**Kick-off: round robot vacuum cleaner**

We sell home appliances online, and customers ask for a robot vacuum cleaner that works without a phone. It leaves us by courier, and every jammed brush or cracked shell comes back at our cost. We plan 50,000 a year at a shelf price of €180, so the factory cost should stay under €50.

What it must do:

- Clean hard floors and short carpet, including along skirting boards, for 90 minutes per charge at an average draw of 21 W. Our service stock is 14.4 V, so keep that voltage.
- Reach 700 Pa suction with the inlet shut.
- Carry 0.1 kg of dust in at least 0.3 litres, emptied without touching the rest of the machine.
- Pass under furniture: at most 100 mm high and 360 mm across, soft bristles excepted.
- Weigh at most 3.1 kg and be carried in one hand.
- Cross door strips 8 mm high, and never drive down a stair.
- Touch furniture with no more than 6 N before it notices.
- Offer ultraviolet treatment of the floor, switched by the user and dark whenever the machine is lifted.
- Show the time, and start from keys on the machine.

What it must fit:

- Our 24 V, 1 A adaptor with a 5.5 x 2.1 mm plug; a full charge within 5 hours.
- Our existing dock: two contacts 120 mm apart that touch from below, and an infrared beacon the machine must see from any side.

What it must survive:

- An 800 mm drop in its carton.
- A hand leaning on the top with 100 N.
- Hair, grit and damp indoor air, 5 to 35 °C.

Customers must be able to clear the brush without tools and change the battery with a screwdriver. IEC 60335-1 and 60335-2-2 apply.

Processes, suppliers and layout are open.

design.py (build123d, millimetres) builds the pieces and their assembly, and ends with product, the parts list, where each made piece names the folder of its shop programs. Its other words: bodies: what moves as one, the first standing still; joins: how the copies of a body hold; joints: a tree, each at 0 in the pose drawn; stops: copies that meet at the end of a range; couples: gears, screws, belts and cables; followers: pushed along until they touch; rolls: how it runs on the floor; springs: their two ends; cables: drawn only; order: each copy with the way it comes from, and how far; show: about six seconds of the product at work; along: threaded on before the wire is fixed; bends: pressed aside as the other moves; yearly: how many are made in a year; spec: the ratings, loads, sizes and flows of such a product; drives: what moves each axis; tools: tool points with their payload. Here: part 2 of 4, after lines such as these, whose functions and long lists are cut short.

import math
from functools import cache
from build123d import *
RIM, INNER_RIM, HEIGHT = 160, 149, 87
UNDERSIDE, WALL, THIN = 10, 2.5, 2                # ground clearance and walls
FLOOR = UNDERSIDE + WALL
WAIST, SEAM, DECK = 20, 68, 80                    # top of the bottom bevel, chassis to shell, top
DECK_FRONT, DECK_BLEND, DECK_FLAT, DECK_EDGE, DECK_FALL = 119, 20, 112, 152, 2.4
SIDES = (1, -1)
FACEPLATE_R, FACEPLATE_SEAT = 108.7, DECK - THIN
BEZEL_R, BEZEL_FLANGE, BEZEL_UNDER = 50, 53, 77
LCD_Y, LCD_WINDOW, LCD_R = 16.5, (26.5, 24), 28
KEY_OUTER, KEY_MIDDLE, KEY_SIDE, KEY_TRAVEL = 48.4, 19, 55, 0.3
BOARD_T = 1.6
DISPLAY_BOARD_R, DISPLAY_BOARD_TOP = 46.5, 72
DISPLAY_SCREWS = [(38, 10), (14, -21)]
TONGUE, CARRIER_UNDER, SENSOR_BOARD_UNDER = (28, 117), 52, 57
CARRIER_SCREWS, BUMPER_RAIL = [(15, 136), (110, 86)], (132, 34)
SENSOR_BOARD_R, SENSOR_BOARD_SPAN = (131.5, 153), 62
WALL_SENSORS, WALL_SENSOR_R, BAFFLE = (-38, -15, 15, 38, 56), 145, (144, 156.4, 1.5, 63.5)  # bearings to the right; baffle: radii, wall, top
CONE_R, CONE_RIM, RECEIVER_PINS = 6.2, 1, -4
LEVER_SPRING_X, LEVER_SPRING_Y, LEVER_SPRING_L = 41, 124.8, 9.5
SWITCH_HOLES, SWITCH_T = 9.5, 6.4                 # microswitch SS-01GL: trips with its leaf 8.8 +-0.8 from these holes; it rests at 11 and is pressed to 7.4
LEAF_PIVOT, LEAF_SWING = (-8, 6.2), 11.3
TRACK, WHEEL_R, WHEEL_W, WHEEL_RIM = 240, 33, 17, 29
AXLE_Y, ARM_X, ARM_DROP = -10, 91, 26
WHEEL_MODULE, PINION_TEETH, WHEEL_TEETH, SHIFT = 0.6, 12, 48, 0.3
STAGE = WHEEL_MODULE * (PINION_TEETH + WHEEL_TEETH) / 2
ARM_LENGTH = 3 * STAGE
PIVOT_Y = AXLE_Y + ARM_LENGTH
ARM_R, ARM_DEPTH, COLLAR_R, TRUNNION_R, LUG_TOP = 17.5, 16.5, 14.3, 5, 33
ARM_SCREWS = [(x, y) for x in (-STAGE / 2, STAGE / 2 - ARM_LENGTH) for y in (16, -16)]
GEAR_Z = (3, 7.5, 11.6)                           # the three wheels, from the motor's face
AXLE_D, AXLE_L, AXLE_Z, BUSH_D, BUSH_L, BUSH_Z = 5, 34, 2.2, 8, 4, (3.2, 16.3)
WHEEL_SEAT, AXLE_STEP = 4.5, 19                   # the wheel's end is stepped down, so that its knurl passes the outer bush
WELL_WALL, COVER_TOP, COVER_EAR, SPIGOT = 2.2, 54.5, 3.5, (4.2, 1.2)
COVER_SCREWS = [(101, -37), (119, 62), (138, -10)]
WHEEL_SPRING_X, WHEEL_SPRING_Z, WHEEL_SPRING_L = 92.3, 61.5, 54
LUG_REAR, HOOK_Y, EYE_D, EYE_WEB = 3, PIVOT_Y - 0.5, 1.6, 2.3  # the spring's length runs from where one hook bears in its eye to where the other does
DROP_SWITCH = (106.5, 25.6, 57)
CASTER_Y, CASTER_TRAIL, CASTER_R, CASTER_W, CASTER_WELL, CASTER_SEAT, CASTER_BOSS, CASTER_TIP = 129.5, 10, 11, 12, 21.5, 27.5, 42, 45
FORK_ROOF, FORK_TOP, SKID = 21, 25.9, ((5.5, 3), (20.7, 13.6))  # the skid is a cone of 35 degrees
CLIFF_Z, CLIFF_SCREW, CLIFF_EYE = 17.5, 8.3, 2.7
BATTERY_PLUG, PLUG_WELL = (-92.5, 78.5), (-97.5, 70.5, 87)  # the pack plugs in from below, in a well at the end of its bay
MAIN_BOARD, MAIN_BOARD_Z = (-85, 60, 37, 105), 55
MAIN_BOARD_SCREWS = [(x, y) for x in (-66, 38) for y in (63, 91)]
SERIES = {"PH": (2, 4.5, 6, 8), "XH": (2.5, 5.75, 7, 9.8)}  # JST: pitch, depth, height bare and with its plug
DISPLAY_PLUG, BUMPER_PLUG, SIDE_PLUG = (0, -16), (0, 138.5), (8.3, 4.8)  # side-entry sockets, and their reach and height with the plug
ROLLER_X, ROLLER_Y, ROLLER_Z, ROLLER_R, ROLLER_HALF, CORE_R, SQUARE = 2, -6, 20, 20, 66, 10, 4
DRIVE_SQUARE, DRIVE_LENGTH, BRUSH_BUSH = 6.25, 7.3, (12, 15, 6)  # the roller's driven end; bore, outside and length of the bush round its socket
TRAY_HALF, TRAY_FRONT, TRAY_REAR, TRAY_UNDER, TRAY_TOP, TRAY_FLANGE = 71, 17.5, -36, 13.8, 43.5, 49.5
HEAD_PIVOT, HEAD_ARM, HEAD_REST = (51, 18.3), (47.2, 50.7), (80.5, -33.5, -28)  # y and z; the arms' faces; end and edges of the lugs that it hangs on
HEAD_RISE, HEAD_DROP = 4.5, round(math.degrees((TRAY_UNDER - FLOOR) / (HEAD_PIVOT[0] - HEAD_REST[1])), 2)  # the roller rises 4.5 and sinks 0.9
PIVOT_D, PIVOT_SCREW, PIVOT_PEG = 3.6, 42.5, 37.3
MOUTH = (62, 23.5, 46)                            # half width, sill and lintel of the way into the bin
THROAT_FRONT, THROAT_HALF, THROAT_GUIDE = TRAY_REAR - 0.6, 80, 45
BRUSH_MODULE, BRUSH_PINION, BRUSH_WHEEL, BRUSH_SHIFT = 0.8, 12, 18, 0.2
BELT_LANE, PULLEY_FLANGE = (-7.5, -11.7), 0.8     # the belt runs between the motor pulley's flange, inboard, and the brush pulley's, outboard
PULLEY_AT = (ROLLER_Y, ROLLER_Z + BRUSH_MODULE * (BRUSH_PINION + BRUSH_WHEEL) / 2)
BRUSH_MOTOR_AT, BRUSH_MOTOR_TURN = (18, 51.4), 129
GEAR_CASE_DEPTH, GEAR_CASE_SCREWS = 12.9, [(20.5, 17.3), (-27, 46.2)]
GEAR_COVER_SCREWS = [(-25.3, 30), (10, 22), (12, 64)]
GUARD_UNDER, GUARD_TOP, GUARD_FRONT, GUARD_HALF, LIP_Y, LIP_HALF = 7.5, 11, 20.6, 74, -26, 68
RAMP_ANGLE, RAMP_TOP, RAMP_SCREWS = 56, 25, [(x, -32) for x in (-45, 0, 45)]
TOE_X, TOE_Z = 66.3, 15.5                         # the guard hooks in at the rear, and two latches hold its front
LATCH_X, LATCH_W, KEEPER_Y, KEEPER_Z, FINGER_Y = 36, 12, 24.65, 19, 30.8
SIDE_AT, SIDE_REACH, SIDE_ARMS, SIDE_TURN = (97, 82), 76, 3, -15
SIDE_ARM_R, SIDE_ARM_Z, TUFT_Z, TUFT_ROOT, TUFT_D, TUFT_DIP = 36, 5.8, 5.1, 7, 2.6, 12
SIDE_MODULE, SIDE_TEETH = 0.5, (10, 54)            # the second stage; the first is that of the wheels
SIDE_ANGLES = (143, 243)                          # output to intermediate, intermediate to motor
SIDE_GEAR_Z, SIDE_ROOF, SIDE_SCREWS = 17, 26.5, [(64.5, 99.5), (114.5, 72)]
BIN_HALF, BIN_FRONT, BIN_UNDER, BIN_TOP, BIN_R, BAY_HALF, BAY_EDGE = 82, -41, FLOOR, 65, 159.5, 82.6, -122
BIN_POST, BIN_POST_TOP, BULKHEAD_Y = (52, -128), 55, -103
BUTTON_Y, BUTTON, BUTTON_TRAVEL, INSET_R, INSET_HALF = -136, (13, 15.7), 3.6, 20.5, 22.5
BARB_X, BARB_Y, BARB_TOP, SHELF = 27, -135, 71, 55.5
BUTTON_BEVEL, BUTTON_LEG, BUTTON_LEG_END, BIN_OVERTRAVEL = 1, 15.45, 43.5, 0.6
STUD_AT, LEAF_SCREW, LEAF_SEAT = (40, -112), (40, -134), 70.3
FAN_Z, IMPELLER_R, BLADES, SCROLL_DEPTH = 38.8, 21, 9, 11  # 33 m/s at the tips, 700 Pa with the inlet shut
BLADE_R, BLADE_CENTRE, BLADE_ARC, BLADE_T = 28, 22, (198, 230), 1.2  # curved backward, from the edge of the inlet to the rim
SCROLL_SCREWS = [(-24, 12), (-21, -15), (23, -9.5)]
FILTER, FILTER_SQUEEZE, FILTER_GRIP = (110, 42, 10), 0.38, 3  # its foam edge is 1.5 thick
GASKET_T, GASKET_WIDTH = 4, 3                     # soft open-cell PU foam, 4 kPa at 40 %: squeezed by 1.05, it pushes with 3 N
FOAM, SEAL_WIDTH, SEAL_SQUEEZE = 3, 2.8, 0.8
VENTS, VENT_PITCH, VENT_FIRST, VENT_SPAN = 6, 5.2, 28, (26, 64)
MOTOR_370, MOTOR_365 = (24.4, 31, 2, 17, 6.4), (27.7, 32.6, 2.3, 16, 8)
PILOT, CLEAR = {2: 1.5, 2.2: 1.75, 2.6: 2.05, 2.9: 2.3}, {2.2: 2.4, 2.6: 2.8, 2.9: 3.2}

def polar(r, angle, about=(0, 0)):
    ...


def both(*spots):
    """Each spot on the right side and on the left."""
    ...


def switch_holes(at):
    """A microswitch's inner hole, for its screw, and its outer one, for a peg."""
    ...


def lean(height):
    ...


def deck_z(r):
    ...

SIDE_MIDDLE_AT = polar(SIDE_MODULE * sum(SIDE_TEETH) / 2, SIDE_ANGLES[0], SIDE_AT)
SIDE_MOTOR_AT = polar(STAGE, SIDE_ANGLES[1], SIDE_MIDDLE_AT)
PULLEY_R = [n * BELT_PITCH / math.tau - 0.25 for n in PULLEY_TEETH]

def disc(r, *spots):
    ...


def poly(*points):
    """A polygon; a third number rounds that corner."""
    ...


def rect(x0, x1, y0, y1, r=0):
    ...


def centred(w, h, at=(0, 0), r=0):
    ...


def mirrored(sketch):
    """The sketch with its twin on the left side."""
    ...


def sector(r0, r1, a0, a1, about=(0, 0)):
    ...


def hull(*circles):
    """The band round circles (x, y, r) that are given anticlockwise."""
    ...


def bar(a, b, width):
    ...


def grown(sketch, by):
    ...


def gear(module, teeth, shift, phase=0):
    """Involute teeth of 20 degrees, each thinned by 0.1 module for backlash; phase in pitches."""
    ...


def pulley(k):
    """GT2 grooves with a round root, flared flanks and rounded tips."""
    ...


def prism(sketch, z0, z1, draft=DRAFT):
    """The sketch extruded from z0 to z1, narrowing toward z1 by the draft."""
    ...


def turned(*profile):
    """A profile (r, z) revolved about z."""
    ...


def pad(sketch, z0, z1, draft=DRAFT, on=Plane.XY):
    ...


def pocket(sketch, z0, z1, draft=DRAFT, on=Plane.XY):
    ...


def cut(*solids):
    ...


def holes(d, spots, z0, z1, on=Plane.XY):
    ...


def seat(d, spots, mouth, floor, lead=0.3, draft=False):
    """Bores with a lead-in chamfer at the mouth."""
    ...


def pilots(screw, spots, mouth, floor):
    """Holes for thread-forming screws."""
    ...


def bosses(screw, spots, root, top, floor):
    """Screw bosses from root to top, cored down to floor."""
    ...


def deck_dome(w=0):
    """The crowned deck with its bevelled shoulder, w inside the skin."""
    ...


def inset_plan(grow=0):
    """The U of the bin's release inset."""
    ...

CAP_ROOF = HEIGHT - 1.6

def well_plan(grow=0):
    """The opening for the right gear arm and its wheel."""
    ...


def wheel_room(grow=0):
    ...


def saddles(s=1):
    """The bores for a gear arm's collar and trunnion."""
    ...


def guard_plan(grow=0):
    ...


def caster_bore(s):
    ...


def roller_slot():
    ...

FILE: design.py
def make_caster_fork():
    """Its skid is a cone about the stem, so that a sill lifts it from any side without turning it."""
    (r0, z0), (r1, z1) = SKID
    half, rim = CASTER_W / 2 + 2.7, z1 + 2.5
    cone = turned((0, z0), (r0, z0), (r1, z1), (r1 - 0.2, FORK_TOP), (0, FORK_TOP))
    cheek = poly((-CASTER_TRAIL - 4, 0), (6, 0), (6, FORK_ROOF + THIN), (-3.9, FORK_ROOF + THIN), (-4.2, FORK_ROOF - 0.2), (-CASTER_TRAIL - 3.8, z1 + 0.5))
    with BuildPart() as p:
        add(turned((0, z0), (r0, z0), (r1, z1), (r1 - 0.05, rim), (r1 - 1.7, rim), (r1 - 1.75, z1 + 1), (r0 - 0.6, z0 + 1.8), (0, z0 + 1.8)))
        add(prism(rect(-half, half, -r1, 4.7), z0 + 1, FORK_TOP) & Plane.YZ * prism(cheek, -12, 12, 0) & cone)
        add(prism(mirrored(centred(9, 4.6, (half + 3, -CASTER_TRAIL))), z0 + 1, z1 - 0.3) & cone)
        pad(disc(3.8), FORK_ROOF + THIN, FORK_TOP)
        cut(roller_slot(), *[caster_bore(s) for s in SIDES])
        seat(3.95, [(0, 0)], FORK_TOP, FORK_ROOF, 0.2)
    return p.part


def make_caster_roller():
    w, r = CASTER_W / 2, CASTER_R
    half = [(1.1, w), (2.8, w), (2.9, 1), (r - 2.2, 1), (r - 2.1, w - 0.5), (r - 0.9, w - 0.5)]
    with BuildPart() as p:
        add(turned(*half, (r - 0.1, 2.5, 5), (r, 0), (r - 0.1, -2.5, 5), *[(x, -z) for x, z in half[::-1]]))
    return p.part


STEM_GROOVE, STEM_FOOT, STEM_TIP = CASTER_BOSS + 0.3 - FORK_TOP, FORK_ROOF - FORK_TOP, CASTER_TIP - FORK_TOP  # from under its collar; the tip bears the load
STEM_PROFILE = [(0, STEM_FOOT), (1.7, STEM_FOOT), (2, STEM_FOOT + 0.3), (2, 0), (3.3, 0), (3.3, 1.2), (2, 1.2), (2, STEM_TIP - 0.7), (0.8, STEM_TIP), (0, STEM_TIP)]


def make_caster_stem():
    with BuildPart() as p:
        add(turned(*STEM_PROFILE))
        pocket(disc(3) - disc(1.6), STEM_GROOVE, STEM_GROOVE + 0.65, 0)  # for an E-clip DIN 6799 3.2
    return p.part


# ======== Wheel modules. An arm's origin is the motor's face, +x is forward and +z outboard
def arm_plan(r):
    return bar((-ARM_LENGTH, 0), (0, 0), 2 * r)


def motor_holes(motor, at, turn, z0, z1):
    holes(motor[4] + 0.1, [at], z0, z1)
    holes(2.7, [polar(s * motor[3] / 2, turn, at) for s in SIDES], z0, z1)


def bush_seat(mouth, floor):
    """A tapered lead-in, then a straight land that grips the bush."""
    r, land = BUSH_D / 2 - 0.04, floor + math.copysign(2.6, mouth - floor)
    cut(Pos(-ARM_LENGTH, 0) * turned((0, mouth), (r + 0.2, mouth), (r, land), (r, floor), (0, floor)))


def over_eye():
    """The room beside the tongue that holds the spring's eye."""
    v = WHEEL_SPRING_Z - WHEEL_R
    return prism(rect(-4, LUG_REAR + 0.3, v - 2.5, LUG_TOP + 1), ARM_DEPTH, 2 * (WHEEL_SPRING_X - ARM_X))


def make_right_gear_arm():
    axle, pins = (-ARM_LENGTH, 0), [(-STAGE, 0), (-2 * STAGE, 0)]
    lug = Pos(LUG_REAR, 0) * poly((0, 10), (9, 10), (9, 12.5), (4, 19), (4, LUG_TOP), (0, LUG_TOP))
    hook, v, tongue = HOOK_Y - PIVOT_Y, WHEEL_SPRING_Z - WHEEL_R, 2 * (WHEEL_SPRING_X - ARM_X)
    with BuildPart() as p:
        pad(arm_plan(ARM_R) + disc(2.5, *ARM_SCREWS) + lug, ARM_DEPTH, 0)
        pocket(arm_plan(ARM_R - 1.8) - disc(2.3, *ARM_SCREWS) - rect(LUG_REAR + 3, LUG_REAR + 4.8, 10, ARM_R), ARM_DEPTH, THIN)
        pilots(2.2, ARM_SCREWS, ARM_DEPTH, THIN)
        pad(disc(COLLAR_R + 1.7), 0, -1, 0)
        pad(disc(COLLAR_R), -1, -6)
        pocket(disc(MOTOR_370[0] / 2 + 0.2), -6, 0)
        motor_holes(MOTOR_370, (0, 0), 90, 0, THIN)
        for pin, z in zip(pins, GEAR_Z):
            pad(disc(2.5, pin), THIN, z - 0.2)
            seat(1.98, [pin], z - 0.2, 0, 0.2)
        pad(disc(5.6, axle), THIN, BUSH_Z[0] + BUSH_L)
        bush_seat(BUSH_Z[0] + BUSH_L, BUSH_Z[0])
        holes(AXLE_D + 0.6, [axle], BUSH_Z[0], THIN)
        # The spring's hook, 4.9 inside, goes through this eye in a tongue on the lug
        pad(rect(hook - EYE_WEB, LUG_REAR + 1, v - 2, v + 2), tongue, 0)
        cut(over_eye())
        holes(EYE_D, [(hook + EYE_D / 2, v)], 0, tongue)
    return p.part


def make_left_gear_arm():
    with BuildPart() as p:
        add(make_right_gear_arm().mirror(Plane.XZ))
    return p.part


def make_arm_lid():
    axle, pins, top = (-ARM_LENGTH, 0), [(-STAGE, 0), (-2 * STAGE, 0)], ARM_DEPTH + THIN
    with BuildPart() as p:
        pad(arm_plan(ARM_R) + disc(2.5, *ARM_SCREWS), ARM_DEPTH, top, 0)
        pad(disc(TRUNNION_R + 2), top, top + 2.4)
        pad(disc(TRUNNION_R), top + 2.4, top + 6.5)
        pocket(disc(TRUNNION_R - 1.7), top + 6.5, top)
        for pin, z in zip(pins, GEAR_Z):
            pad(disc(2.5, pin), ARM_DEPTH, z + 8.7)
            seat(2.15, [pin], z + 8.7, top, 0.2, True)
        pad(disc(5.6, axle), top, top + 3)
        bush_seat(ARM_DEPTH, BUSH_Z[1] + BUSH_L)
        holes(AXLE_D + 0.6, [axle], ARM_DEPTH, top + 3)
        holes(CLEAR[2.2], ARM_SCREWS, ARM_DEPTH, top)
    return p.part


def web(r0, r1, z0, z1, depth=0.8):
    """Thins a gear wheel from both faces."""
    pocket(disc(r1) - disc(r0), z0, z0 + depth, 0)
    pocket(disc(r1) - disc(r0), z1, z1 - depth, 0)


def make_pinion():
    with BuildPart() as p:
        pad(gear(WHEEL_MODULE, PINION_TEETH, SHIFT) - disc(0.99), 0, 4.3, 0)
    return p.part


def make_step_gear():
    with BuildPart() as p:
        pad(gear(WHEEL_MODULE, WHEEL_TEETH, -SHIFT, 0.5), 0, 3.5, 0)
        web(5, 11.8, 0, 3.5)
        pad(gear(WHEEL_MODULE, PINION_TEETH, SHIFT), 3.5, 8.5, 0)
        seat(2.15, [(0, 0)], 0, 8.5, 0.2)
    return p.part


def make_axle_gear():
    with BuildPart() as p:
        pad(gear(WHEEL_MODULE, WHEEL_TEETH, -SHIFT, 0.5), 0, 4.5, 0)
        web(5, 11.5, 0, 4.5, 1.1)
        seat(AXLE_D - 0.08, [(0, 0)], 4.5, 0)
    return p.part


AXLE_PROFILE = [(0, 0), (AXLE_D / 2 - 0.4, 0), (AXLE_D / 2, 0.4), (AXLE_D / 2, AXLE_STEP), (WHEEL_SEAT / 2, AXLE_STEP + 0.5), (WHEEL_SEAT / 2, AXLE_L - 0.4),
                (WHEEL_SEAT / 2 - 0.4, AXLE_L), (0, AXLE_L)]
AXLE_KNURLS = [(GEAR_Z[2] - AXLE_Z + 0.3, GEAR_Z[2] - AXLE_Z + 4.2), (AXLE_L - 12, AXLE_L - 1)]


def make_axle():
    with BuildPart() as p:
        add(turned(*AXLE_PROFILE))
    return p.part


def make_bush():
    with BuildPart() as p:
        pad(disc(BUSH_D / 2) - disc(AXLE_D / 2 + 0.04), 0, BUSH_L, 0)
    return p.part


def wheel_drum():
    return turned((0, -WHEEL_W / 2), (WHEEL_RIM - 0.1, -WHEEL_W / 2), (WHEEL_RIM, 0), (WHEEL_RIM - 0.1, WHEEL_W / 2), (0, WHEEL_W / 2))


def make_wheel():
    half, dish = WHEEL_W / 2, disc(WHEEL_RIM - 2) - disc(5)
    with BuildPart() as p:
        add(wheel_drum())
        pocket(dish, -half, -1)
        pocket(dish - [Rot(0, 0, a) * centred(60, 1.6) for a in (0, 60, 120)], half, 1)
        holes(12, [(0, 0)], -half, 1.3 - half)
        holes(WHEEL_SEAT - 0.08, [(0, 0)], -3, 3)
        for mouth, land in ((1.3 - half, -3), (half, 3)):
            seat(WHEEL_SEAT - 0.08 + 2 * lean(abs(mouth - land)), [(0, 0)], mouth, land, draft=True)
    return p.part


TYRE_LUGS = 20


def make_tyre():
    pitch = 360 / TYRE_LUGS
    with BuildPart() as p:
        for s in SIDES:  # two rows of lugs, half a pitch apart
            gaps = [sector(WHEEL_R - 1.6, WHEEL_R + 1, (k + s / 4 - 0.2) * pitch, (k + s / 4 + 0.2) * pitch) for k in range(TYRE_LUGS)]
            pad(disc(WHEEL_R) - gaps, 0, s * WHEEL_W / 2)
        cut(wheel_drum())
    return p.part


def under_eye(s=1):
    """The window in a cover's roof, under the tongue that holds the spring's other eye."""
    hook = HOOK_Y - WHEEL_SPRING_L
    return prism(centred(4.3, 6.4, (s * WHEEL_SPRING_X, hook - 0.5)), COVER_TOP - THIN, WHEEL_SPRING_Z - 1.2)


def make_right_wheel_cover():
    roof, (screw, peg), seat_z = COVER_TOP - THIN, switch_holes(DROP_SWITCH), DROP_SWITCH[2]
    hook, x = HOOK_Y - WHEEL_SPRING_L, WHEEL_SPRING_X
    dome = lambda w: prism(wheel_room(WELL_WALL - 0.2 - w), WHEEL_R, 75) & Plane.YZ * prism(disc(WHEEL_R + 5.5 - w, (AXLE_Y, WHEEL_R)), 100, 140, 0)
    ears = [bar(a, b, 7.4) for a, b in zip(COVER_SCREWS[1:], [(111, 58), (130, -10)])]
    ear_x, ear_y = COVER_SCREWS[0]
    stop = PIVOT_Y + LUG_REAR / math.cos(math.radians(ARM_DROP)) - (COVER_TOP - WHEEL_R) * math.tan(math.radians(ARM_DROP))
    with BuildPart() as p:
        pad(well_plan(WELL_WALL - 0.2), WHEEL_R, COVER_TOP)
        add(dome(0))
        pad(Sketch() + ears + rect(ear_x - 5.8, ear_x + 7, ear_y - 4.5, ear_y + 7), WHEEL_R, WHEEL_R + COVER_EAR, 0.8)
        pad(rect(ear_x - 5.6, ear_x - 3.6, ear_y - 4.3, ear_y + 7), WHEEL_R + COVER_EAR, WHEEL_R + 13)  # the rear ear is walled on three sides
        pocket(well_plan(0.2), WHEEL_R, roof)
        cut(dome(1.8), *saddles())
        holes(CLEAR[2.6], COVER_SCREWS, WHEEL_R, WHEEL_R + COVER_EAR)
        seat(SPIGOT[0] + 0.1, COVER_SCREWS[:2], WHEEL_R, WHEEL_R + SPIGOT[1] + 0.2, 0.2)
        # The arm bears on this rib when the robot stands, and its lug meets the end of the slot when it is lifted
        pad(rect(ARM_X + 6, ARM_X + 16.3, AXLE_Y - 1, AXLE_Y + 1), roof, WHEEL_R + ARM_R)
        pocket(rect(ARM_X - 0.6, ARM_X + 17.3, stop, PIVOT_Y + LUG_REAR + 5), roof, COVER_TOP, 0)
        # Eye for the spring on a ribbed post, and the seat of the drop switch
        pad(rect(x - 2, x + 2, hook - 7.5, hook - 3.5), COVER_TOP, WHEEL_SPRING_Z + 1.2)
        pad(rect(x - 1, x + 1, hook - 17, hook - 5), COVER_TOP, WHEEL_SPRING_Z - 1)
        pad(rect(x - 1.85, x + 1.85, hook - 5, hook + EYE_WEB), WHEEL_SPRING_Z - 1.2, WHEEL_SPRING_Z + 1.2)
        cut(under_eye())
        holes(EYE_D, [(x, hook - EYE_D / 2)], WHEEL_SPRING_Z - 1.2, WHEEL_SPRING_Z + 1.2)
        pad(disc(2.2, screw) + disc(1.8, peg), COVER_TOP, seat_z)
        pad(disc(1.1, peg), seat_z, seat_z + 4)
        pilots(2, [screw], seat_z, roof)
    return p.part


def make_left_wheel_cover():
    with BuildPart() as p:
        add(make_right_wheel_cover().mirror(Plane.YZ))
    return p.part


# ======== Main brush. Tray, drive, roller and guard swing as one head on two pivots ahead of them
def tray_section(w=0, rear=TRAY_REAR - 5):
    front, top, foot = TRAY_FRONT - w, TRAY_TOP - w, TRAY_UNDER - bool(w)
    return poly((rear, foot), (front, foot), (front - 0.15, ROLLER_Z + 1), (front - 0.4, top, top - ROLLER_Z - 2), (rear, top))


def tray_body(w=0):
    foot, plan = TRAY_UNDER - bool(w), rect(-TRAY_HALF - 10, TRAY_HALF + THIN - w, TRAY_REAR + w, 30)
    housing = prism(rect(60, TRAY_HALF + 10.3 - w, ROLLER_Y - 8.25 + w, ROLLER_Y + 8.25 - w), foot, ROLLER_Z + 8.1 - w)
    return (Plane.YZ * prism(tray_section(w), -TRAY_HALF, 90, 0) & prism(plan, foot, 50)) + housing


def mouth(y0, y1):
    """The way from the brush into the bin, cut from y0 toward y1."""
    return Plane.XZ * prism(rect(-MOUTH[0], MOUTH[0], MOUTH[1], MOUTH[2], 2), -y0, -y1, 0)


def tray_outlet(y0):
    """The tray's open rear, and a window on each side of it for the guard's toes."""
    windows = mirrored(rect(TOE_X - 2.4, TOE_X + 2.4, TOE_Z, TOE_Z + 3.2))
    return Plane.XZ * prism(rect(-MOUTH[0], MOUTH[0], TRAY_UNDER, TRAY_TOP - THIN - 0.2) + windows, -y0, -TRAY_REAR - 3, 0)


def tray_pilots():
    return Plane.YZ * prism(disc(PILOT[2.6] / 2, *GEAR_CASE_SCREWS), -TRAY_HALF - 1, -TRAY_HALF + 7, 0)


def pivot_bore(s):
    return Plane.YZ * prism(disc(PIVOT_D / 2 + 0.12, HEAD_PIVOT), s * (HEAD_ARM[0] - 1), s * 110, 0)


def make_brush_tray():
    keepers = lambda half, y0, y1: mirrored(rect(LATCH_X - half, LATCH_X + half, y0, y1))
    eye = HEAD_PIVOT[1] - TRAY_UNDER
    with BuildPart() as p:
        add(tray_body())
        # A flange covers the throat at every height of the head, and meets its ledge
        pad(rect(-TRAY_HALF - 5, TRAY_HALF, TRAY_REAR + lean(TRAY_TOP - 1 - TRAY_UNDER), TRAY_REAR + 2.3), TRAY_TOP - 1, TRAY_FLANGE)
        for (ly, lz), foot in zip(GEAR_CASE_SCREWS, (TRAY_UNDER, TRAY_TOP - 1)):
            pad(rect(-TRAY_HALF - 5, -TRAY_HALF + 6.5, ly - 3.6, ly + 2.6), foot, lz + 2.6)
        # Arms to the pivots, the lug that it hangs on, and keepers for the guard's latches
        pad(mirrored(rect(*HEAD_ARM, TRAY_FRONT - 3, HEAD_PIVOT[0] + eye - 0.4)), TRAY_UNDER, HEAD_PIVOT[1] + eye)
        pad(rect(TRAY_HALF, *HEAD_REST), TRAY_UNDER, TRAY_UNDER + 3)
        pad(keepers(8.7, TRAY_FRONT - 1, FINGER_Y + 1.6), TRAY_UNDER, KEEPER_Z)
        pocket(keepers(7, TRAY_FRONT + 0.1, FINGER_Y), TRAY_UNDER, KEEPER_Z - THIN)
        pocket(keepers(LATCH_W / 2 + 0.3, TRAY_FRONT + 1, KEEPER_Y), KEEPER_Z - THIN, KEEPER_Z, 0)
        cut(tray_body(THIN), tray_outlet(TRAY_REAR - 5), tray_pilots(), *[pivot_bore(s) for s in SIDES])
        pocket(rect(-90, -TRAY_HALF, -50, 50), 0, 60, 0)
    return p.part


def make_head_pivot():
    """Its origin is its screw, on the axis of its stub; alike on both sides."""
    face = HEAD_ARM[0] - 0.2 - PIVOT_SCREW
    with BuildPart() as p:
        for s in SIDES:
            pad(rect(PIVOT_PEG - PIVOT_SCREW - 2.4, face, -3.5, 3.5, 1), 0, s * PIVOT_D / 2, 1)
        add(Plane.YZ * turned((0, face - 1), (PIVOT_D / 2 - 0.02, face - 1), (PIVOT_D / 2 - 0.02, face + 3.7), (PIVOT_D / 2 - 0.4, face + 4.1), (0, face + 4.1)))
        holes(CLEAR[2.6], [(0, 0)], -PIVOT_D, PIVOT_D)
        holes(2.2, [(PIVOT_PEG - PIVOT_SCREW, 0)], -PIVOT_D, PIVOT_D)
    return p.part


def make_throat():
    """The fixed wall between the head and the bin's gasket. Its origin is its front foot, y up; its ears reach the top shell."""
    y, z = HEAD_PIVOT[0] - TRAY_REAR - lean(TRAY_FLANGE - TRAY_UNDER), TRAY_FLANGE - HEAD_PIVOT[1]
    ledge = HEAD_PIVOT[1] + polar(math.hypot(y, z), math.degrees(math.atan2(z, y)) + HEAD_RISE)[1] + 0.04 - FLOOR
    ears = mirrored(rect(THROAT_HALF - 5.5, THROAT_HALF, 0, FACEPLATE_SEAT - WALL - FLOOR - 0.1))
    with BuildPart() as p:
        pad(rect(-THROAT_HALF, THROAT_HALF, 0, ledge + 3) + ears - rect(-MOUTH[0], MOUTH[0], MOUTH[1] - FLOOR, MOUTH[2] - FLOOR, 2), 0, THIN, 0)
        pad(rect(-MOUTH[0], MOUTH[0], ledge, ledge + THIN), 0, -6)
    return p.part


def gear_case_plan(grow=0):
    """Seen along the roller: x is forward, y is up, and the case opens toward -z."""
    return hull((ROLLER_Y, ROLLER_Z, 8.9 + grow), (*BRUSH_MOTOR_AT, 11.2 + grow), (*PULLEY_AT, 16.6 + grow)) + disc(16.7 + grow, PULLEY_AT)


def make_gear_case():
    rear, (bore, outside, length) = TRAY_REAR + 0.8, BRUSH_BUSH
    plate = poly((rear, TRAY_UNDER), (24, TRAY_UNDER), (24, 21), (TRAY_FRONT, 27), (TRAY_FRONT, TRAY_FLANGE), (rear, TRAY_FLANGE, 3))
    pilot = tray_section(THIN + 0.1, TRAY_REAR + THIN + 0.4) - tray_section(THIN + 1.5, TRAY_REAR + THIN + 1.8) - rect(-50, 0, 0, RAMP_TOP + 2) - rect(0, 50, 0, 15)
    with BuildPart() as p:
        pad(plate + gear_case_plan(1.8) + disc(2.4, *GEAR_COVER_SCREWS), 0, -WALL)
        pad(gear_case_plan(1.75) - gear_case_plan() + disc(2.35, *GEAR_COVER_SCREWS), -WALL, -GEAR_CASE_DEPTH, 0.8)
        pad(pilot, 0, 1.5, 3)  # fits in the tray's open end, and lines up the roller's two bearings
        pad(rect(*HEAD_REST[1:], TRAY_UNDER, TRAY_UNDER + 2.4), 0, TRAY_HALF - HEAD_REST[0])
        pad(disc(outside / 2 + 2, (ROLLER_Y, ROLLER_Z)), 0, length - WALL + 0.8)
        pilots(2.2, GEAR_COVER_SCREWS, -GEAR_CASE_DEPTH, -WALL)
        motor_holes(MOTOR_365, BRUSH_MOTOR_AT, BRUSH_MOTOR_TURN, 0, -WALL)
        seat(outside - 0.1, [(ROLLER_Y, ROLLER_Z)], -WALL, length - WALL)
        holes(bore + 0.6, [(ROLLER_Y, ROLLER_Z)], 0, length)
        seat(2.98, [PULLEY_AT], -WALL, 0, 0.2)
        holes(CLEAR[2.6], GEAR_CASE_SCREWS, 0, -WALL)
    return p.part


def make_brush_bush():
    bore, outside, length = BRUSH_BUSH
    with BuildPart() as p:
        pad(disc(outside / 2) - disc(bore / 2), 0, length, 0)
    return p.part


def make_gear_cover():
    with BuildPart() as p:
        pad(gear_case_plan(1.7) + disc(2.4, *GEAR_COVER_SCREWS), 0, -1.7, 0)
        seat(3.05, [PULLEY_AT], 0, -1.7, 0.2)
        holes(CLEAR[2.2], GEAR_COVER_SCREWS, 0, -1.7)
    return p.part


def make_socket_gear():
    top, socket = BRUSH_BUSH[2] - WALL + 1.1, DRIVE_SQUARE + 0.3
    with BuildPart() as p:
        pad(gear(BRUSH_MODULE, BRUSH_WHEEL, -BRUSH_SHIFT), -2.7, -7, 0)
        pad(disc(BRUSH_BUSH[0] / 2 - 0.1), -2.7, top, 0)
        pocket(centred(socket, socket, r=0.7), top, -4.8, 0)
        pocket(centred(socket + 0.9, socket + 0.9, r=1.2), top, top - 3.5, 8)
    return p.part


def make_brush_pulley():
    with BuildPart() as p:
        pad(gear(BRUSH_MODULE, BRUSH_PINION, BRUSH_SHIFT), -2.7, -7.2, 0)
        pad(pulley(1), -7.2, BELT_LANE[1], 0)
        pad(disc(PULLEY_R[1] + 1), BELT_LANE[1], BELT_LANE[1] - PULLEY_FLANGE, 0)
        pocket(disc(PULLEY_R[1] - 2.5), -12.7, -9.2)
        pad(disc(3.6), -9.2, -12.7)  # the hub stands proud of the flange, and bears on the cover
        seat(3.15, [(0, 0)], -2.7, -12.7, 0.2)
    return p.part


def make_motor_pulley():
    with BuildPart() as p:
        pad(disc(3.2), BELT_LANE[0] + PULLEY_FLANGE, -3)
        pad(disc(PULLEY_R[0] + 1), BELT_LANE[0] + PULLEY_FLANGE, BELT_LANE[0], 0)
        pad(pulley(0), BELT_LANE[0], -12.5, 0)
        seat(MOTOR_365[2] - 0.05, [(0, 0)], -3, -12.5, 0.2)
    return p.part


def tee(head, stem):
    """The foot of a strip in one of the core's four slots."""
    return rect(5, 7, -head / 2, head / 2) + rect(6, CORE_R + 1, -stem / 2, stem / 2)


def roller_section():
    slots = [Rot(0, 0, a) * grown(tee(4, 2), 0.1) for a in range(0, 360, 90)]
    hollows = disc(1.7, *[polar(6.6, a) for a in range(45, 360, 90)])
    return disc(CORE_R) - centred(SQUARE + 0.3, SQUARE + 0.3) - slots - hollows


def make_roller_core():
    with BuildPart() as p:
        pad(roller_section(), -ROLLER_HALF, ROLLER_HALF, 0)
    return p.part


def blade_section():
    return tee(4, 2) + poly((CORE_R + 1, -1), (ROLLER_R - 0.1, -0.5), (ROLLER_R - 0.1, 0.5), (CORE_R + 1, 1))


def make_roller_blade():
    with BuildPart() as p:
        pad(blade_section(), 0.1 - ROLLER_HALF, ROLLER_HALF - 0.1, 0)
    return p.part


SHAFT_ENDS = (-ROLLER_HALF - THIN - DRIVE_LENGTH + 0.3, ROLLER_HALF + 8)


def make_roller_shaft():
    with BuildPart() as p:
        pad(centred(SQUARE, SQUARE), *SHAFT_ENDS, 0)
    return p.part


def roller_end(stub, length):
    with BuildPart() as p:
        pad(disc(CORE_R + 1), 0, THIN, 0)
        pad(stub, THIN, THIN + length)
        pocket(centred(SQUARE + 0.15, SQUARE + 0.15), THIN + length, THIN + 0.8, 0.8)
        pocket(centred(SQUARE - 0.08, SQUARE - 0.08), 0, THIN + 0.8, 0)
    return p.part


def make_roller_disc():
    return roller_end(centred(DRIVE_SQUARE, DRIVE_SQUARE, r=0.9), DRIVE_LENGTH)


def make_roller_journal():
    return roller_end(disc(4), 7)


def make_bearing_block():
    """Drops out with the roller once the guard is off."""
    with BuildPart() as p:
        pad(rect(-6, 6, GUARD_TOP - ROLLER_Z, 6, 1), 0, 8)
        seat(8.2, [(0, 0)], 0, 6.3)
        pocket(centred(8, 1.8, (0, -6.6)), 0, 6.3)
    return p.part


def lip_section():
    """A bead and a band that the ramp clamps on the guard, and a blade that skims the floor when the head hangs lowest."""
    band, bead = GUARD_TOP - 1.2, GUARD_TOP - 2.2
    return poly((-2.6, GUARD_TOP), (-2.6, bead), (-1.4, bead), (-1.4, band), (0.2, band), (6.7, 1.2), (7.3, 1.6), (1, GUARD_TOP))


def make_scraper_lip():
    with BuildPart() as p:
        pad(lip_section(), -LIP_HALF, LIP_HALF, 0)
    return p.part


def latch_room():
    """Inside the guard's two hairpin latches, and under their barbs."""
    section = poly((GUARD_FRONT, GUARD_TOP), (KEEPER_Y + 1.5, GUARD_TOP), (KEEPER_Y + 1.4, KEEPER_Z), (KEEPER_Y - 0.3, KEEPER_Z), (22.4, 27.4), (GUARD_FRONT + 0.1, 27.4))
    return [Plane.YZ * prism(section, s * (LATCH_X - LATCH_W / 2 - 1), s * (LATCH_X + LATCH_W / 2 + 1), 0) for s in SIDES]


def guard_pockets():
    """The opening for the roller, room for the gear case, and seats that squeeze the lip's band and take its bead."""
    inner = TRAY_HALF - 0.5
    return [prism(rect(-inner, inner, LIP_Y, ROLLER_Y + 18.5, 2), GUARD_TOP, GUARD_UNDER, 1),
            prism(rect(-GUARD_HALF - 1, -inner + 1, ROLLER_Y - 9, ROLLER_Y + 9), GUARD_TOP, ROLLER_Z - 11, 2),
            prism(rect(-LIP_HALF - 0.2, LIP_HALF + 0.2, LIP_Y - 2, LIP_Y + 2), GUARD_TOP, GUARD_TOP - 1, 2),
            prism(rect(-LIP_HALF - 0.3, LIP_HALF + 0.3, LIP_Y - 2.75, LIP_Y - 1.25), GUARD_TOP, GUARD_TOP - 2.2, 2)]


def make_brush_guard():
    """Comes off without a tool: a finger pulls each latch rearward with 3 N, and the front swings down."""
    rear, inner = TRAY_REAR + 0.4, TRAY_HALF - 0.5
    runner = poly((rear, GUARD_TOP), (rear + 0.1, GUARD_TOP - 1), (rear + 2.6, GUARD_UNDER), (2, GUARD_UNDER), (13, GUARD_UNDER + 0.7),
                  (GUARD_FRONT - 0.1, GUARD_TOP - 0.5), (GUARD_FRONT, GUARD_TOP))  # a sill or a rug lifts the head on this slope
    hairpin = poly((18.8, GUARD_TOP), (GUARD_FRONT, GUARD_TOP), (GUARD_FRONT + 0.15, 27.4), (21.7, 27.4), (22.6, GUARD_TOP), (KEEPER_Y - 0.45, GUARD_TOP),
                   (KEEPER_Y - 0.3, KEEPER_Z), (KEEPER_Y + 0.75, KEEPER_Z), (KEEPER_Y + 0.73, KEEPER_Z + 0.5), (23.9, 23), (23.2, 29, 1), (19.05, 29, 1))
    walls = rect(-TRAY_HALF - THIN, TRAY_HALF + THIN, TRAY_REAR + 3, TRAY_FRONT) - rect(-TRAY_HALF, TRAY_HALF, TRAY_REAR, TRAY_FRONT - THIN)
    ring, block = rect(-90, 0, ROLLER_Y - 11, ROLLER_Y + 11), rect(0, 90, ROLLER_Y - 6.6, ROLLER_Y + 6.6)
    with BuildPart() as p:
        add(prism(guard_plan(0.1), GUARD_TOP, GUARD_UNDER, 1) & Plane.YZ * prism(runner, -90, 90, 0))
        cut(*guard_pockets())
        pad(walls - ring - block, GUARD_TOP, TRAY_UNDER)
        pad(rect(-inner, inner, TRAY_FRONT - 1, GUARD_FRONT - 0.2), GUARD_TOP, GUARD_TOP + 1.5)
        add(Plane.YZ * prism(hairpin, -60, 60, 0) & prism(mirrored(centred(LATCH_W, 30, (LATCH_X, GUARD_FRONT))), GUARD_TOP, 30))
        pocket(disc(2.3, *RAMP_SCREWS), GUARD_UNDER, GUARD_UNDER + 2, 2)
        holes(CLEAR[2.2], RAMP_SCREWS, GUARD_UNDER, GUARD_TOP)
    return p.part


def under_toes():
    return prism(mirrored(centred(4.6, 3.2, (TOE_X, TRAY_REAR + 1.1))), GUARD_TOP, TOE_Z)

def make_dirt_ramp():
    """Carries the lip's slope on to above the bin's sill. It is screwed to the guard for good, and its toes hook the guard into the tray."""
    rear, knee, rise = TRAY_REAR + 0.2, LIP_Y + 1, math.tan(math.radians(RAMP_ANGLE))
    slope = lambda w: Plane.YZ * prism(poly((knee - w, GUARD_TOP), (rear - w - 5, GUARD_TOP + (knee - rear + 5) * rise), (rear - w - 5, GUARD_TOP)), -90, 90, 0)
    plan = lambda w, front: (rect(0.3 + w - MOUTH[0], MOUTH[0] - 0.3 - w, rear + w, front)
                             + rect(0.4 + w - TRAY_HALF, TRAY_HALF - 0.4 - w, TRAY_REAR + 2.5 + w, front))
    posts = [centred(4.6, 6, (x, y - 0.7)) for x, y in RAMP_SCREWS]
    with BuildPart() as p:
        add(prism(plan(0, knee - 0.4), GUARD_TOP, RAMP_TOP) & slope(0))
        cut(prism(plan(1.6, LIP_Y - 2.8) - posts, GUARD_TOP, RAMP_TOP - THIN) & slope(2.1))
        pad(mirrored(centred(4.2, 3.2, (TOE_X, rear + 1.6))), TOE_Z, TOE_Z + 2.2)
        cut(under_toes())
        pilots(2.2, RAMP_SCREWS, GUARD_TOP, GUARD_TOP + 7.3)
    return p.part


# ======== Side brush
def side_plan(grow=0):
    return disc(14.4 + grow, SIDE_AT) + disc(16 + grow, SIDE_MIDDLE_AT) + disc(12.4 + grow, SIDE_MOTOR_AT)


def make_side_case():
    top, can = SIDE_ROOF + THIN, MOTOR_370[0] / 2
    with BuildPart() as p:
        pad(side_plan(1.8) + [bar(a, b, 7) for a, b in zip(SIDE_SCREWS, (SIDE_MIDDLE_AT, SIDE_AT))], SIDE_ROOF, top, 1)
        pad(side_plan(1.8) - side_plan(), SIDE_ROOF, FLOOR + THIN, 0.8)
        pad(disc(can + 1.9, SIDE_MOTOR_AT) - disc(can + 0.1, SIDE_MOTOR_AT), top, top + 12, 1)
        motor_holes(MOTOR_370, SIDE_MOTOR_AT, SIDE_ANGLES[1] + 90, SIDE_ROOF, top)
        pad(disc(2.5, SIDE_MIDDLE_AT), SIDE_ROOF, SIDE_GEAR_Z + 7.2)
        seat(2.05, [SIDE_MIDDLE_AT], SIDE_GEAR_Z + 7.2, top, 0.2)
        holes(CLEAR[2.6], SIDE_SCREWS, SIDE_ROOF, top)
    return p.part


def make_side_cover():
    with BuildPart() as p:
        pad(side_plan(1.6), FLOOR, FLOOR + THIN, 1)
        pad(side_plan(-0.05) - side_plan(-1.3), FLOOR + THIN, FLOOR + THIN + 1.5, 0)
        pad(disc(5.5, SIDE_AT), FLOOR, UNDERSIDE, 1)
        pad(disc(5.5, SIDE_AT), FLOOR + THIN, SIDE_GEAR_Z, 1)
        seat(7.25, [SIDE_AT], SIDE_GEAR_Z, UNDERSIDE, draft=True)
        pad(disc(2.5, SIDE_MIDDLE_AT), FLOOR + THIN, SIDE_GEAR_Z - 0.4, 1)
        seat(1.98, [SIDE_MIDDLE_AT], SIDE_GEAR_Z - 0.4, FLOOR, 0.2)
    return p.part


def make_side_step_gear():
    phase = (SIDE_ANGLES[0] + 180 - SIDE_ANGLES[1]) * SIDE_TEETH[0] / 360
    with BuildPart() as p:
        pad(gear(WHEEL_MODULE, WHEEL_TEETH, -SHIFT, 0.5), 4, 7, 0)
        web(4.2, 11.8, 4, 7, 0.6)
        pad(gear(SIDE_MODULE, SIDE_TEETH[0], 0.4, phase), 4, -0.3, 0)
        seat(2.15, [(0, 0)], 7, -0.3, 0.2)
    return p.part


SIDE_SQUARE, SIDE_SQUARE_END, SIDE_HEAD_R, SIDE_SHAFT_END = 4.8, 5.6, 2.85, 3.4


def make_side_output_gear():
    phase = (SIDE_ANGLES[0] - SIDE_TURN) * SIDE_TEETH[1] / 360 + 0.5
    r, end, top = SIDE_HEAD_R, SIDE_SHAFT_END, SIDE_SQUARE_END
    with BuildPart() as p:
        pad(gear(SIDE_MODULE, SIDE_TEETH[1], -0.4, phase), SIDE_GEAR_Z, SIDE_GEAR_Z + 3.5, 0)
        web(5.5, 11, SIDE_GEAR_Z, SIDE_GEAR_Z + 3.5)
        pad(disc(3.5), SIDE_GEAR_Z, UNDERSIDE - 0.3)
        pad(centred(SIDE_SQUARE, SIDE_SQUARE), UNDERSIDE - 0.3, top, 0)
        # The square drives the brush, whose soft hub snaps over this head
        add(turned((0, end), (r - 0.8, end), (r, end + 1), (r, top - 0.2), (r - 0.2, top), (0, top)))
        pocket(disc(1.2), SIDE_GEAR_Z + 3.5, UNDERSIDE)
    return p.part


def tuft_places():
    """At the tip of each arm, with x along the tuft, which dips to the floor."""
    return [Rot(0, 0, k * 360 / SIDE_ARMS) * Pos(SIDE_ARM_R, 0, TUFT_Z) * Rot(0, TUFT_DIP, 0) for k in range(SIDE_ARMS)]


def side_brush_blank():
    top = UNDERSIDE - 0.4
    arm = Plane.YZ * turned((0, 6), (2.7, 6), (2.1, SIDE_ARM_R - 11), (2.6, SIDE_ARM_R - 9), (2.6, SIDE_ARM_R), (0, SIDE_ARM_R))
    with BuildPart() as p:
        add(turned((0, 2.6), (8.5, 2.6, 3), (11, SIDE_ARM_Z), (10.8, top), (0, top)))
        with Locations((0, 0, SIDE_ARM_Z)):
            with PolarLocations(0, SIDE_ARMS):
                add(arm)
        pocket(disc(8.6) - disc(5.4), top, SIDE_ARM_Z - 0.5, 2)
        pocket(centred(SIDE_SQUARE + 0.1, SIDE_SQUARE + 0.1), top, 2, 0)
        holes(7.2, [(0, 0)], 2, SIDE_SQUARE_END)  # the shaft's head holds the ledge above this recess
    return p.part


def make_side_brush():
    with BuildPart() as p:
        add(side_brush_blank())
        cut(*[place * (Plane.YZ * prism(disc(TUFT_D / 2), -TUFT_ROOT, 1, 0)) for place in tuft_places()])
    return p.part


# ======== Bin and fan
def bin_body(w=0):
    top, foot = BIN_TOP + bool(w), BIN_UNDER + w
    bowl = turned((0, foot), (149 - 0.3 * w, foot), (BIN_R - w - lean(BIN_TOP - WAIST), WAIST + 0.5 * w), (BIN_R - w + lean(top - BIN_TOP), top), (0, top))
    return bowl & prism(rect(-BIN_HALF + w, BIN_HALF - w, -170, BIN_FRONT - w, 4 - w), top, 5)


def vents(y0):
    slots = [bar(*[(s * x, VENT_FIRST + k * VENT_PITCH) for x in VENT_SPAN], 2.6) for k in range(VENTS) for s in SIDES]
    return Plane.XZ * prism(Sketch() + slots, -y0, 139, 0)


def bin_opening(grow=0):
    """The top of the dirt room."""
    half = BIN_HALF - THIN + grow
    return rect(-half, half, BULKHEAD_Y + THIN - grow, BIN_FRONT - THIN + grow, max(1.9 + grow, 0.5))


def make_bin():
    grooves = mirrored(rect(BIN_HALF - 7, BIN_HALF, BULKHEAD_Y + THIN, BULKHEAD_Y + THIN + 2.3) + rect(BIN_HALF - 7, BIN_HALF, BULKHEAD_Y - 2.3, BULKHEAD_Y))
    with BuildPart() as p:
        add(bin_body())
        cut(bin_body(THIN))
        add(prism(grooves, BIN_UNDER + THIN, BIN_TOP - 20) & bin_body(1))
        pad(disc(5.2, *both(BIN_POST)), BIN_UNDER + THIN, BIN_POST_TOP)
        pocket(disc(3.4, *both(BIN_POST)), BIN_UNDER, BIN_POST_TOP - THIN)
        holes(CLEAR[2.6], both(BIN_POST), BIN_POST_TOP - THIN, BIN_POST_TOP)
        pocket(bin_opening(SEAL_SQUEEZE), BIN_TOP, BIN_TOP - 1.4, 45)  # leads the lid's seal in
        cut(mouth(BIN_FRONT + 1, BIN_FRONT - 4), vents(-165))
    return p.part


def make_bin_lid():
    rear, skirt = BULKHEAD_Y + 1.1, SEAL_SQUEEZE - SEAL_WIDTH
    plate = poly((-BIN_HALF, rear), (BIN_HALF, rear), (BIN_HALF, BIN_FRONT, 4), (-BIN_HALF, BIN_FRONT, 4))
    with BuildPart() as p:
        pad(plate + rect(-15, 15, BIN_FRONT - 5, BIN_FRONT + 3, 2), BIN_TOP, BIN_TOP + THIN, 0)
        pad(bin_opening(skirt) - bin_opening(skirt - 1.4), BIN_TOP, BIN_TOP - FOAM - 0.2)
    return p.part


def make_lid_seal():
    """Squeezed between the lid's skirt and the bin, it also holds the lid in."""
    with BuildPart() as p:
        pad(bin_opening(SEAL_SQUEEZE) - bin_opening(SEAL_SQUEEZE - SEAL_WIDTH), 0, -FOAM, 0)
    return p.part


def button_plan(w=0):
    """The button's oval of four arcs, w inside its skin."""
    b, a = BUTTON
    c = math.hypot(a, b)
    small, large = c * (c - a + b) / (2 * a), c * (c + a - b) / (2 * b)
    meet = math.degrees(math.atan2(a - small, large - b))
    with BuildSketch() as s:
        with BuildLine():
            for way, turn in ((1, 0), (-1, 180)):
                CenterArc((way * (b - large), BUTTON_Y), large - w, turn - meet, 2 * meet)
                CenterArc((0, BUTTON_Y + way * (a - small)), small - w, turn + meet, 180 - 2 * meet)
        make_face()
    return s.sketch


def button_cone(w=0):
    return prism(button_plan(w - 0.2), BIN_TOP - THIN, DECK + 1, 0.8)


def make_fan_cover():
    top = BIN_TOP + THIN
    plan = lambda w: rect(-BIN_HALF + w, BIN_HALF - w, -170, BULKHEAD_Y + 0.9) & disc(BIN_R - w)
    with BuildPart() as p:
        pad(plan(0) + (inset_plan() & disc(RIM + lean(SEAM - BIN_TOP))), BIN_TOP, top, 0)
        add(prism(inset_plan(), top, DECK + 1) & deck_dome())
        pad((plan(THIN + 0.1) - plan(THIN + 1.5)) & mirrored(rect(24, 90, -170, BULKHEAD_Y - 0.1)), BIN_TOP, BIN_TOP - 2.5, 0)
        cut(prism(inset_plan(-THIN), BIN_TOP, DECK) & deck_dome(THIN))
        add(prism(button_plan(-1.9) + centred(13, 3, (0, BUTTON_Y + INSET_R - 3.2)), DECK, SEAM) & deck_dome(1))  # a collar guides the button
        cut(button_cone(-0.3))
        rim = [e for e in p.part.edges() if e.center().Z > DECK - DECK_FALL - 0.5 and math.dist(tuple(e @ 0.5)[:2], (0, BUTTON_Y)) < BUTTON[1] + 1]
        chamfer(rim, BUTTON_BEVEL)
        pocket(mirrored(rect(BARB_X - 1.8, BARB_X + 1.8, BARB_Y - 0.4, BARB_Y + 5.1)), BIN_TOP, top, 0)
        bosses(2.6, both(BIN_POST), BIN_TOP, BIN_POST_TOP, BIN_TOP)
        pad(disc(3, *both(STUD_AT)), BIN_TOP, BIN_TOP - 2)
        holes(6.7, both(STUD_AT), top, top - 0.4)
        seat(2.96, both(STUD_AT), top - 0.4, BIN_TOP - 2, 0.2)
    return p.part


BUTTON_PAD = 75.5


def make_bin_button():
    foot = BIN_TOP - THIN
    barb = poly((BARB_Y, BIN_TOP - 1), (BARB_Y + 5, BIN_TOP - 1), (BARB_Y + 4.95, BIN_TOP + 2.3), (BARB_Y + 0.9, BARB_TOP), (BARB_Y + 0.08, BARB_TOP))
    with BuildPart() as p:
        add(button_cone() & deck_dome(-0.1))
        pad(rect(-BARB_X - 3, BARB_X + 3, BARB_Y - 4, BARB_Y + 7, 2), foot, BIN_TOP, 0)
        cut(button_cone(1.6) & deck_dome(1.6))
        # Two legs straddle the scroll's cheeks: with the collar they guide it over 33 mm, so that both barbs go down together
        pad(mirrored(rect(BUTTON_LEG, BUTTON_LEG + 2.6, BARB_Y - 3.5, BARB_Y + 5.5)), foot, BUTTON_LEG_END)
        add(Plane.YZ * prism(barb, -40, 40, 0) & prism(mirrored(centred(3.2, 20, (BARB_X, BARB_Y))), BIN_TOP, BARB_TOP + 1))
        # Seat and guide of the spring
        pad(disc(3.6, (0, BUTTON_Y)) - disc(1.4, (0, BUTTON_Y)), deck_z(-BUTTON_Y) - 1, BUTTON_PAD, 1)
        pad(disc(2.7, (0, BUTTON_Y)) - disc(1.45, (0, BUTTON_Y)), BUTTON_PAD, BUTTON_PAD - 6, 1)
    return p.part


STUD_PROFILE = [(0, -6), (1.2, -6), (1.5, -5.7), (1.5, -0.4), (3.25, -0.4), (3.25, 0.2), (2.75, 0.6), (0, 0.6)]


def make_contact_stud():
    with BuildPart() as p:
        add(turned(*STUD_PROFILE))
    return p.part


def make_bulkhead():
    """Its origin is on the fan's axis, +z toward the rear; the filter plugs into its frame and stands 3 out of it."""
    low, high, half = BIN_UNDER + THIN - FAN_Z, BIN_TOP - FAN_Z, BIN_HALF - THIN - 0.1
    w, h, rim = FILTER[0] - 2 * FILTER_SQUEEZE, FILTER[1] - 2 * FILTER_SQUEEZE, -5 - FILTER[2]
    with BuildPart() as p:
        pad(poly((lean(high - low) - half, low), (half - lean(high - low), low), (half, high), (-half, high)), 0, -THIN, 0)
        chamfer(p.part.faces().sort_by(Axis.Z)[0].edges().sort_by(Axis.Y)[-1], SEAL_SQUEEZE)
        pad(centred(w + 3.8, h + 3.8, r=2), -THIN, rim)
        pocket(centred(w, h), rim, -8)
        pocket(centred(w + 1.4, h + 1.4), rim, -8 - FILTER_GRIP + 0.3, math.degrees(math.atan2(0.7, -8 - FILTER_GRIP - rim)))  # leads the filter in
        pocket(centred(w - 1.8, h - 1.8), -8, -THIN)
        cut(turned((0, 0), (10, 0), (10.1, -0.8), (11.3, -THIN), (0, -THIN)))
        holes(CLEAR[2.2], SCROLL_SCREWS, 0, -THIN)
    return p.part


def make_scroll():
    centre, top = (-0.8, 0.9), SCROLL_DEPTH + THIN
    outer, inner = disc(24.9, centre) + rect(0, 31, 4.4, 25.7), disc(23.3, centre) + rect(0, 32, 6, 24.1)
    shelf, stop = SHELF - FAN_Z, BIN_TOP - THIN - BUTTON_TRAVEL - FAN_Z
    with BuildPart() as p:
        pad(outer + disc(2.4, *SCROLL_SCREWS), SCROLL_DEPTH, top, 0)
        pad(outer - inner + disc(2.4, *SCROLL_SCREWS), SCROLL_DEPTH, 0)
        pilots(2.2, SCROLL_SCREWS, 0, SCROLL_DEPTH)
        motor_holes(MOTOR_365, (0, 0), 0, SCROLL_DEPTH, top)
        # A bridge over the motor seats the button's spring; its cheeks guide the button's legs and end its stroke
        foot = BUTTON_LEG_END + 1.5 - FAN_Z
        cheeks = mirrored(poly((13.2, foot), (BUTTON_LEG + 0.15, foot), (BUTTON_LEG - 0.05, stop + 0.15), (11.8, stop + 0.15), (11.8, shelf - 3)))
        channel = mirrored(rect(3.8, 5.8, shelf, stop - 0.5))
        pad(cheeks + channel + rect(-12.5, 12.5, shelf - 2, shelf + 0.2), top, BULKHEAD_Y - BUTTON_Y + 6)
    return p.part


def make_impeller():
    blade = sector(BLADE_R - BLADE_T / 2, BLADE_R + BLADE_T / 2, *BLADE_ARC, (BLADE_CENTRE, 0)) & disc(IMPELLER_R - 0.05)
    with BuildPart() as p:
        pad(disc(IMPELLER_R), 7, 8.5, 0)
        pad(Sketch() + [Rot(0, 0, k * 360 / BLADES) * blade for k in range(BLADES)], 7, 0.6)
        add(turned((0, 7), (4.5, 7), (2.7, 4.5), (2.6, 1.5), (0, 1.5)))
        seat(MOTOR_365[2] - 0.06, [(0, 0)], 8.5, 1.5, 0.2)
    return p.part


def make_gasket():
    with BuildPart() as p:
        half, sill, lintel = MOUTH
        pad(rect(-half - GASKET_WIDTH, half + GASKET_WIDTH, sill - GASKET_WIDTH, lintel + GASKET_WIDTH, 2 + GASKET_WIDTH) - rect(-half, half, sill, lintel, 2),
            0, -GASKET_T, 0)
    return p.part


# ======== Springs, as tubes of their fitted length: wire, outside diameter, active coils, free and fitted length
WHEEL_SPRING = (0.8, 6.5, 30, 35, WHEEL_SPRING_L)
LEVER_SPRING = (0.5, 5, 6, 13.5, LEVER_SPRING_L)
BUTTON_SPRING = (0.5, 7, 9, 29, BUTTON_PAD - SHELF)


def coil(wire, outer, coils, free, fitted):
    with BuildPart() as p:
        pad(disc(outer / 2) - disc(outer / 2 - wire), 0, fitted, 0)
    return p.part


def make_wheel_spring():
    return coil(*WHEEL_SPRING)


def make_lever_spring():
    return coil(*LEVER_SPRING)


def make_button_spring():
    return coil(*BUTTON_SPRING)


# ======== Bare circuit boards
def board(plan, screw, spots):
    with BuildPart() as p:
        pad(plan, 0, BOARD_T, 0)
        holes(CLEAR[screw], spots, 0, BOARD_T)
    return p.part


def make_main_board():
    x, y = BATTERY_PLUG
    x0, x1, y0, y1 = MAIN_BOARD
    tab = [(x - 4.5, y + 5.5, 3), (x - 4.5, y - 9, 3), (x0, y - 9, 2)]
    plan = poly((x0, y0, 3), (x1, y0, 3), (x1, y1, 3), (x0 + 16, y1, 3), *tab)
    return board(plan, 2.6, MAIN_BOARD_SCREWS)


def make_display_board():
    return board(disc(DISPLAY_BOARD_R), 2.2, both(*DISPLAY_SCREWS))


def make_bumper_board():
    notches = [bar(polar(BAFFLE[0], 90 - bearing), polar(RIM, 90 - bearing), BAFFLE[2] + 0.5) for bearing in WALL_SENSORS]
    return board(sector(*SENSOR_BOARD_R, 90 - SENSOR_BOARD_SPAN, 90 + SENSOR_BOARD_SPAN) - notches, 2.6, both(*CARRIER_SCREWS))


def make_cliff_board():
    return board(rect(-11.5, 11.5, -8, 3, 1), 2.2, both((CLIFF_SCREW, 0)))


# ======== Bought parts
def pan_screw(d, length, head, height, point):
    with BuildPart() as p:
        add(turned((0, -length), (0.1 * d if point else 0.38 * d, -length), (d / 2, (0.8 if point else 0.12) * d - length), (d / 2, 0), (head / 2, 0),
                   (head / 2, 0.5 * height), (0.33 * head, height), (0, height)))
        pocket(centred(0.5 * head, 0.11 * head) + centred(0.11 * head, 0.5 * head), height, 0.45 * height, 0)
    return p.part


@cache
def make_tapping_screw(d, length):
    return pan_screw(d, length, 1.9 * d, 0.83 * d, True)


def make_motor_screw():
    return pan_screw(2.5, 5, 5, 2.1, False)


def make_dowel(d, length):
    with BuildPart() as p:
        add(turned((0, 0), (0.4 * d, 0), (d / 2, 0.1 * d), (d / 2, length - 0.1 * d), (0.4 * d, length), (0, length)))
    return p.part


def make_washer():
    with BuildPart() as p:
        pad(disc(3) - disc(1.35), 0, 0.5, 0)
    return p.part


def make_e_clip():
    with BuildPart() as p:
        pad(disc(3.5) - disc(1.6) - poly((0, -1.35), (4, -1.6), (4, 1.6), (0, 1.35)), 0, 0.6, 0)
    return p.part


def make_motor(d, length, shaft, spacing, boss):
    """Its face is at z = 0 and its two terminals stand on the x axis."""
    with BuildPart() as p:
        add(turned((shaft / 2 + 0.03, 1.5), (boss / 2, 1.5), (boss / 2, 0), (d / 2, 0, 1), (d / 2, -length, 0.5), (3.2, -length), (3.2, -length - 1),
                   (shaft / 2 + 0.03, -length - 1)))
        holes(2.5, [(0, s * spacing / 2) for s in SIDES], 0, -4.5)
        pad(mirrored(centred(0.5, 2, (9, 0))), -length, -length - 3, 0)
    return p.part


def make_rotor(shaft, front, back):
    with BuildPart() as p:
        add(turned((0, -back), (shaft / 2, -back), (shaft / 2, front - 0.3), (shaft / 2 - 0.3, front), (0, front)))
    return p.part


def make_encoder_board():
    with BuildPart() as p:
        pad(disc(12) - disc(3.5) - mirrored(centred(0.6, 2.1, (9, 0))), 0, -1.2, 0)
        pad(centred(4, 1.6, (0, 7.3)) + centred(4, 1.6, (0, -7.3)), -1.2, -5.2, 0)
    return p.part


def make_encoder_magnet():
    with BuildPart() as p:
        pad(disc(6) - disc(0.99), 0, -2.5, 0)
    return p.part


def make_microswitch():
    """Lies on its side, with the middle of its two holes at the origin."""
    x, y = LEAF_PIVOT
    with BuildPart() as p:
        pad(rect(-9.9, 9.9, -2.9, 7), 0, SWITCH_T, 0)
        pad(Sketch() + [centred(0.5, 3.5, (u, -4.65)) for u in (-8, 0, 8)], SWITCH_T / 2 - 1, SWITCH_T / 2 + 1, 0)
        holes(2.35, switch_holes((0, 0)), 0, SWITCH_T)
        pocket(disc(0.65, LEAF_PIVOT) + rect(x - 0.4, x + 0.55, y, 7), 0.95, SWITCH_T - 0.95, 0)  # the leaf's hinge
    return p.part


def make_switch_lever():
    x, y = LEAF_PIVOT
    leaf = poly((x - 0.15, y), (x + 0.15, y), (x + 0.15, y + 1.3), (9.85, 10.7), (9.8, 11), (x - 0.15, y + 1.55))
    with BuildPart() as p:
        pad(disc(0.6, LEAF_PIVOT) + leaf, 1, SWITCH_T - 1, 0)
    return p.part


def make_key_switch():
    with BuildPart() as p:
        pad(centred(6, 6), 0, 3.5, 0)
        holes(3.6, [(0, 0)], 3.5, 1.5)
    return p.part


def make_key_stem():
    with BuildPart() as p:
        pad(disc(1.75), 1.5 + KEY_TRAVEL, DECK - 1.2 - DISPLAY_BOARD_TOP, 0)
    return p.part


def make_lcd():
    with BuildPart() as p:
        pad(disc(LCD_R), 0, BEZEL_UNDER - DISPLAY_BOARD_TOP, 0)
    return p.part


def make_connector(series, poles):
    """A header with its keyed plug; the origin is the middle of its row of pins."""
    pitch, depth, height, mated = SERIES[series]
    width, middle = (poles + 1) * pitch - 0.1, (0, -0.55)
    with BuildPart() as p:
        pad(centred(width, depth, middle), 0, height, 0)
        pad(centred(width - 1.2, depth - 1.2, middle), height, mated - 0.8, 0)
        pad(centred(width, depth, middle), mated - 0.8, mated, 0)
        pocket(centred(width - 3.8, 1, (0, depth / 2 - 0.55)), height, 2, 0)
    return p.part


def make_side_connector():
    """A side-entry PH header of nine poles with its keyed plug, which comes from -y; the origin is the middle of its row of pins."""
    reach, height = SIDE_PLUG
    with BuildPart() as p:
        pad(rect(-9.95, 9.95, 2 - reach, 1.35), 0, height, 0)
        pad(rect(-9.35, 9.35, 0.8 - reach, 2 - reach), 0.6, height - 0.6, 0)
        pad(rect(-9.9, 9.9, -reach, 0.8 - reach), 0.2, height - 0.1, 0)
    return p.part


def make_dock_receiver():
    """Stands on a spacer with its leads bent over, so that its lens looks up at the mirror cone; the origin is under the lens."""
    top = CAP_ROOF - CONE_RIM - CONE_R - 0.7 - SENSOR_BOARD_UNDER - BOARD_T
    with BuildPart() as p:
        pad(centred(7, 3, (0, RECEIVER_PINS)), 0, top - 3, 0)
        pad(rect(-2.5, 2.5, RECEIVER_PINS, 2.6), top - 4.8, top - 2, 0)
        add(turned((0, top - 2), (2, top - 2), (2, top, 1.9), (0, top)))
    return p.part


def make_eye():
    """An infrared emitter or phototransistor in the 3 mm T-1 case; it looks along z."""
    with BuildPart() as p:
        add(turned((0, 0), (1.9, 0), (1.9, 1), (1.5, 1), (1.5, 5.3, 1.4), (0, 5.3)))
    return p.part


def make_side_eye():
    """The same in a right-angle holder; it looks along y, and the origin is between its pins."""
    with BuildPart() as p:
        pad(rect(-2.2, 2.2, -1, 4), 0, 4.2, 0)
        add(Pos(0, 1.3, 2) * Rot(-90, 0, 0) * make_eye())
    return p.part
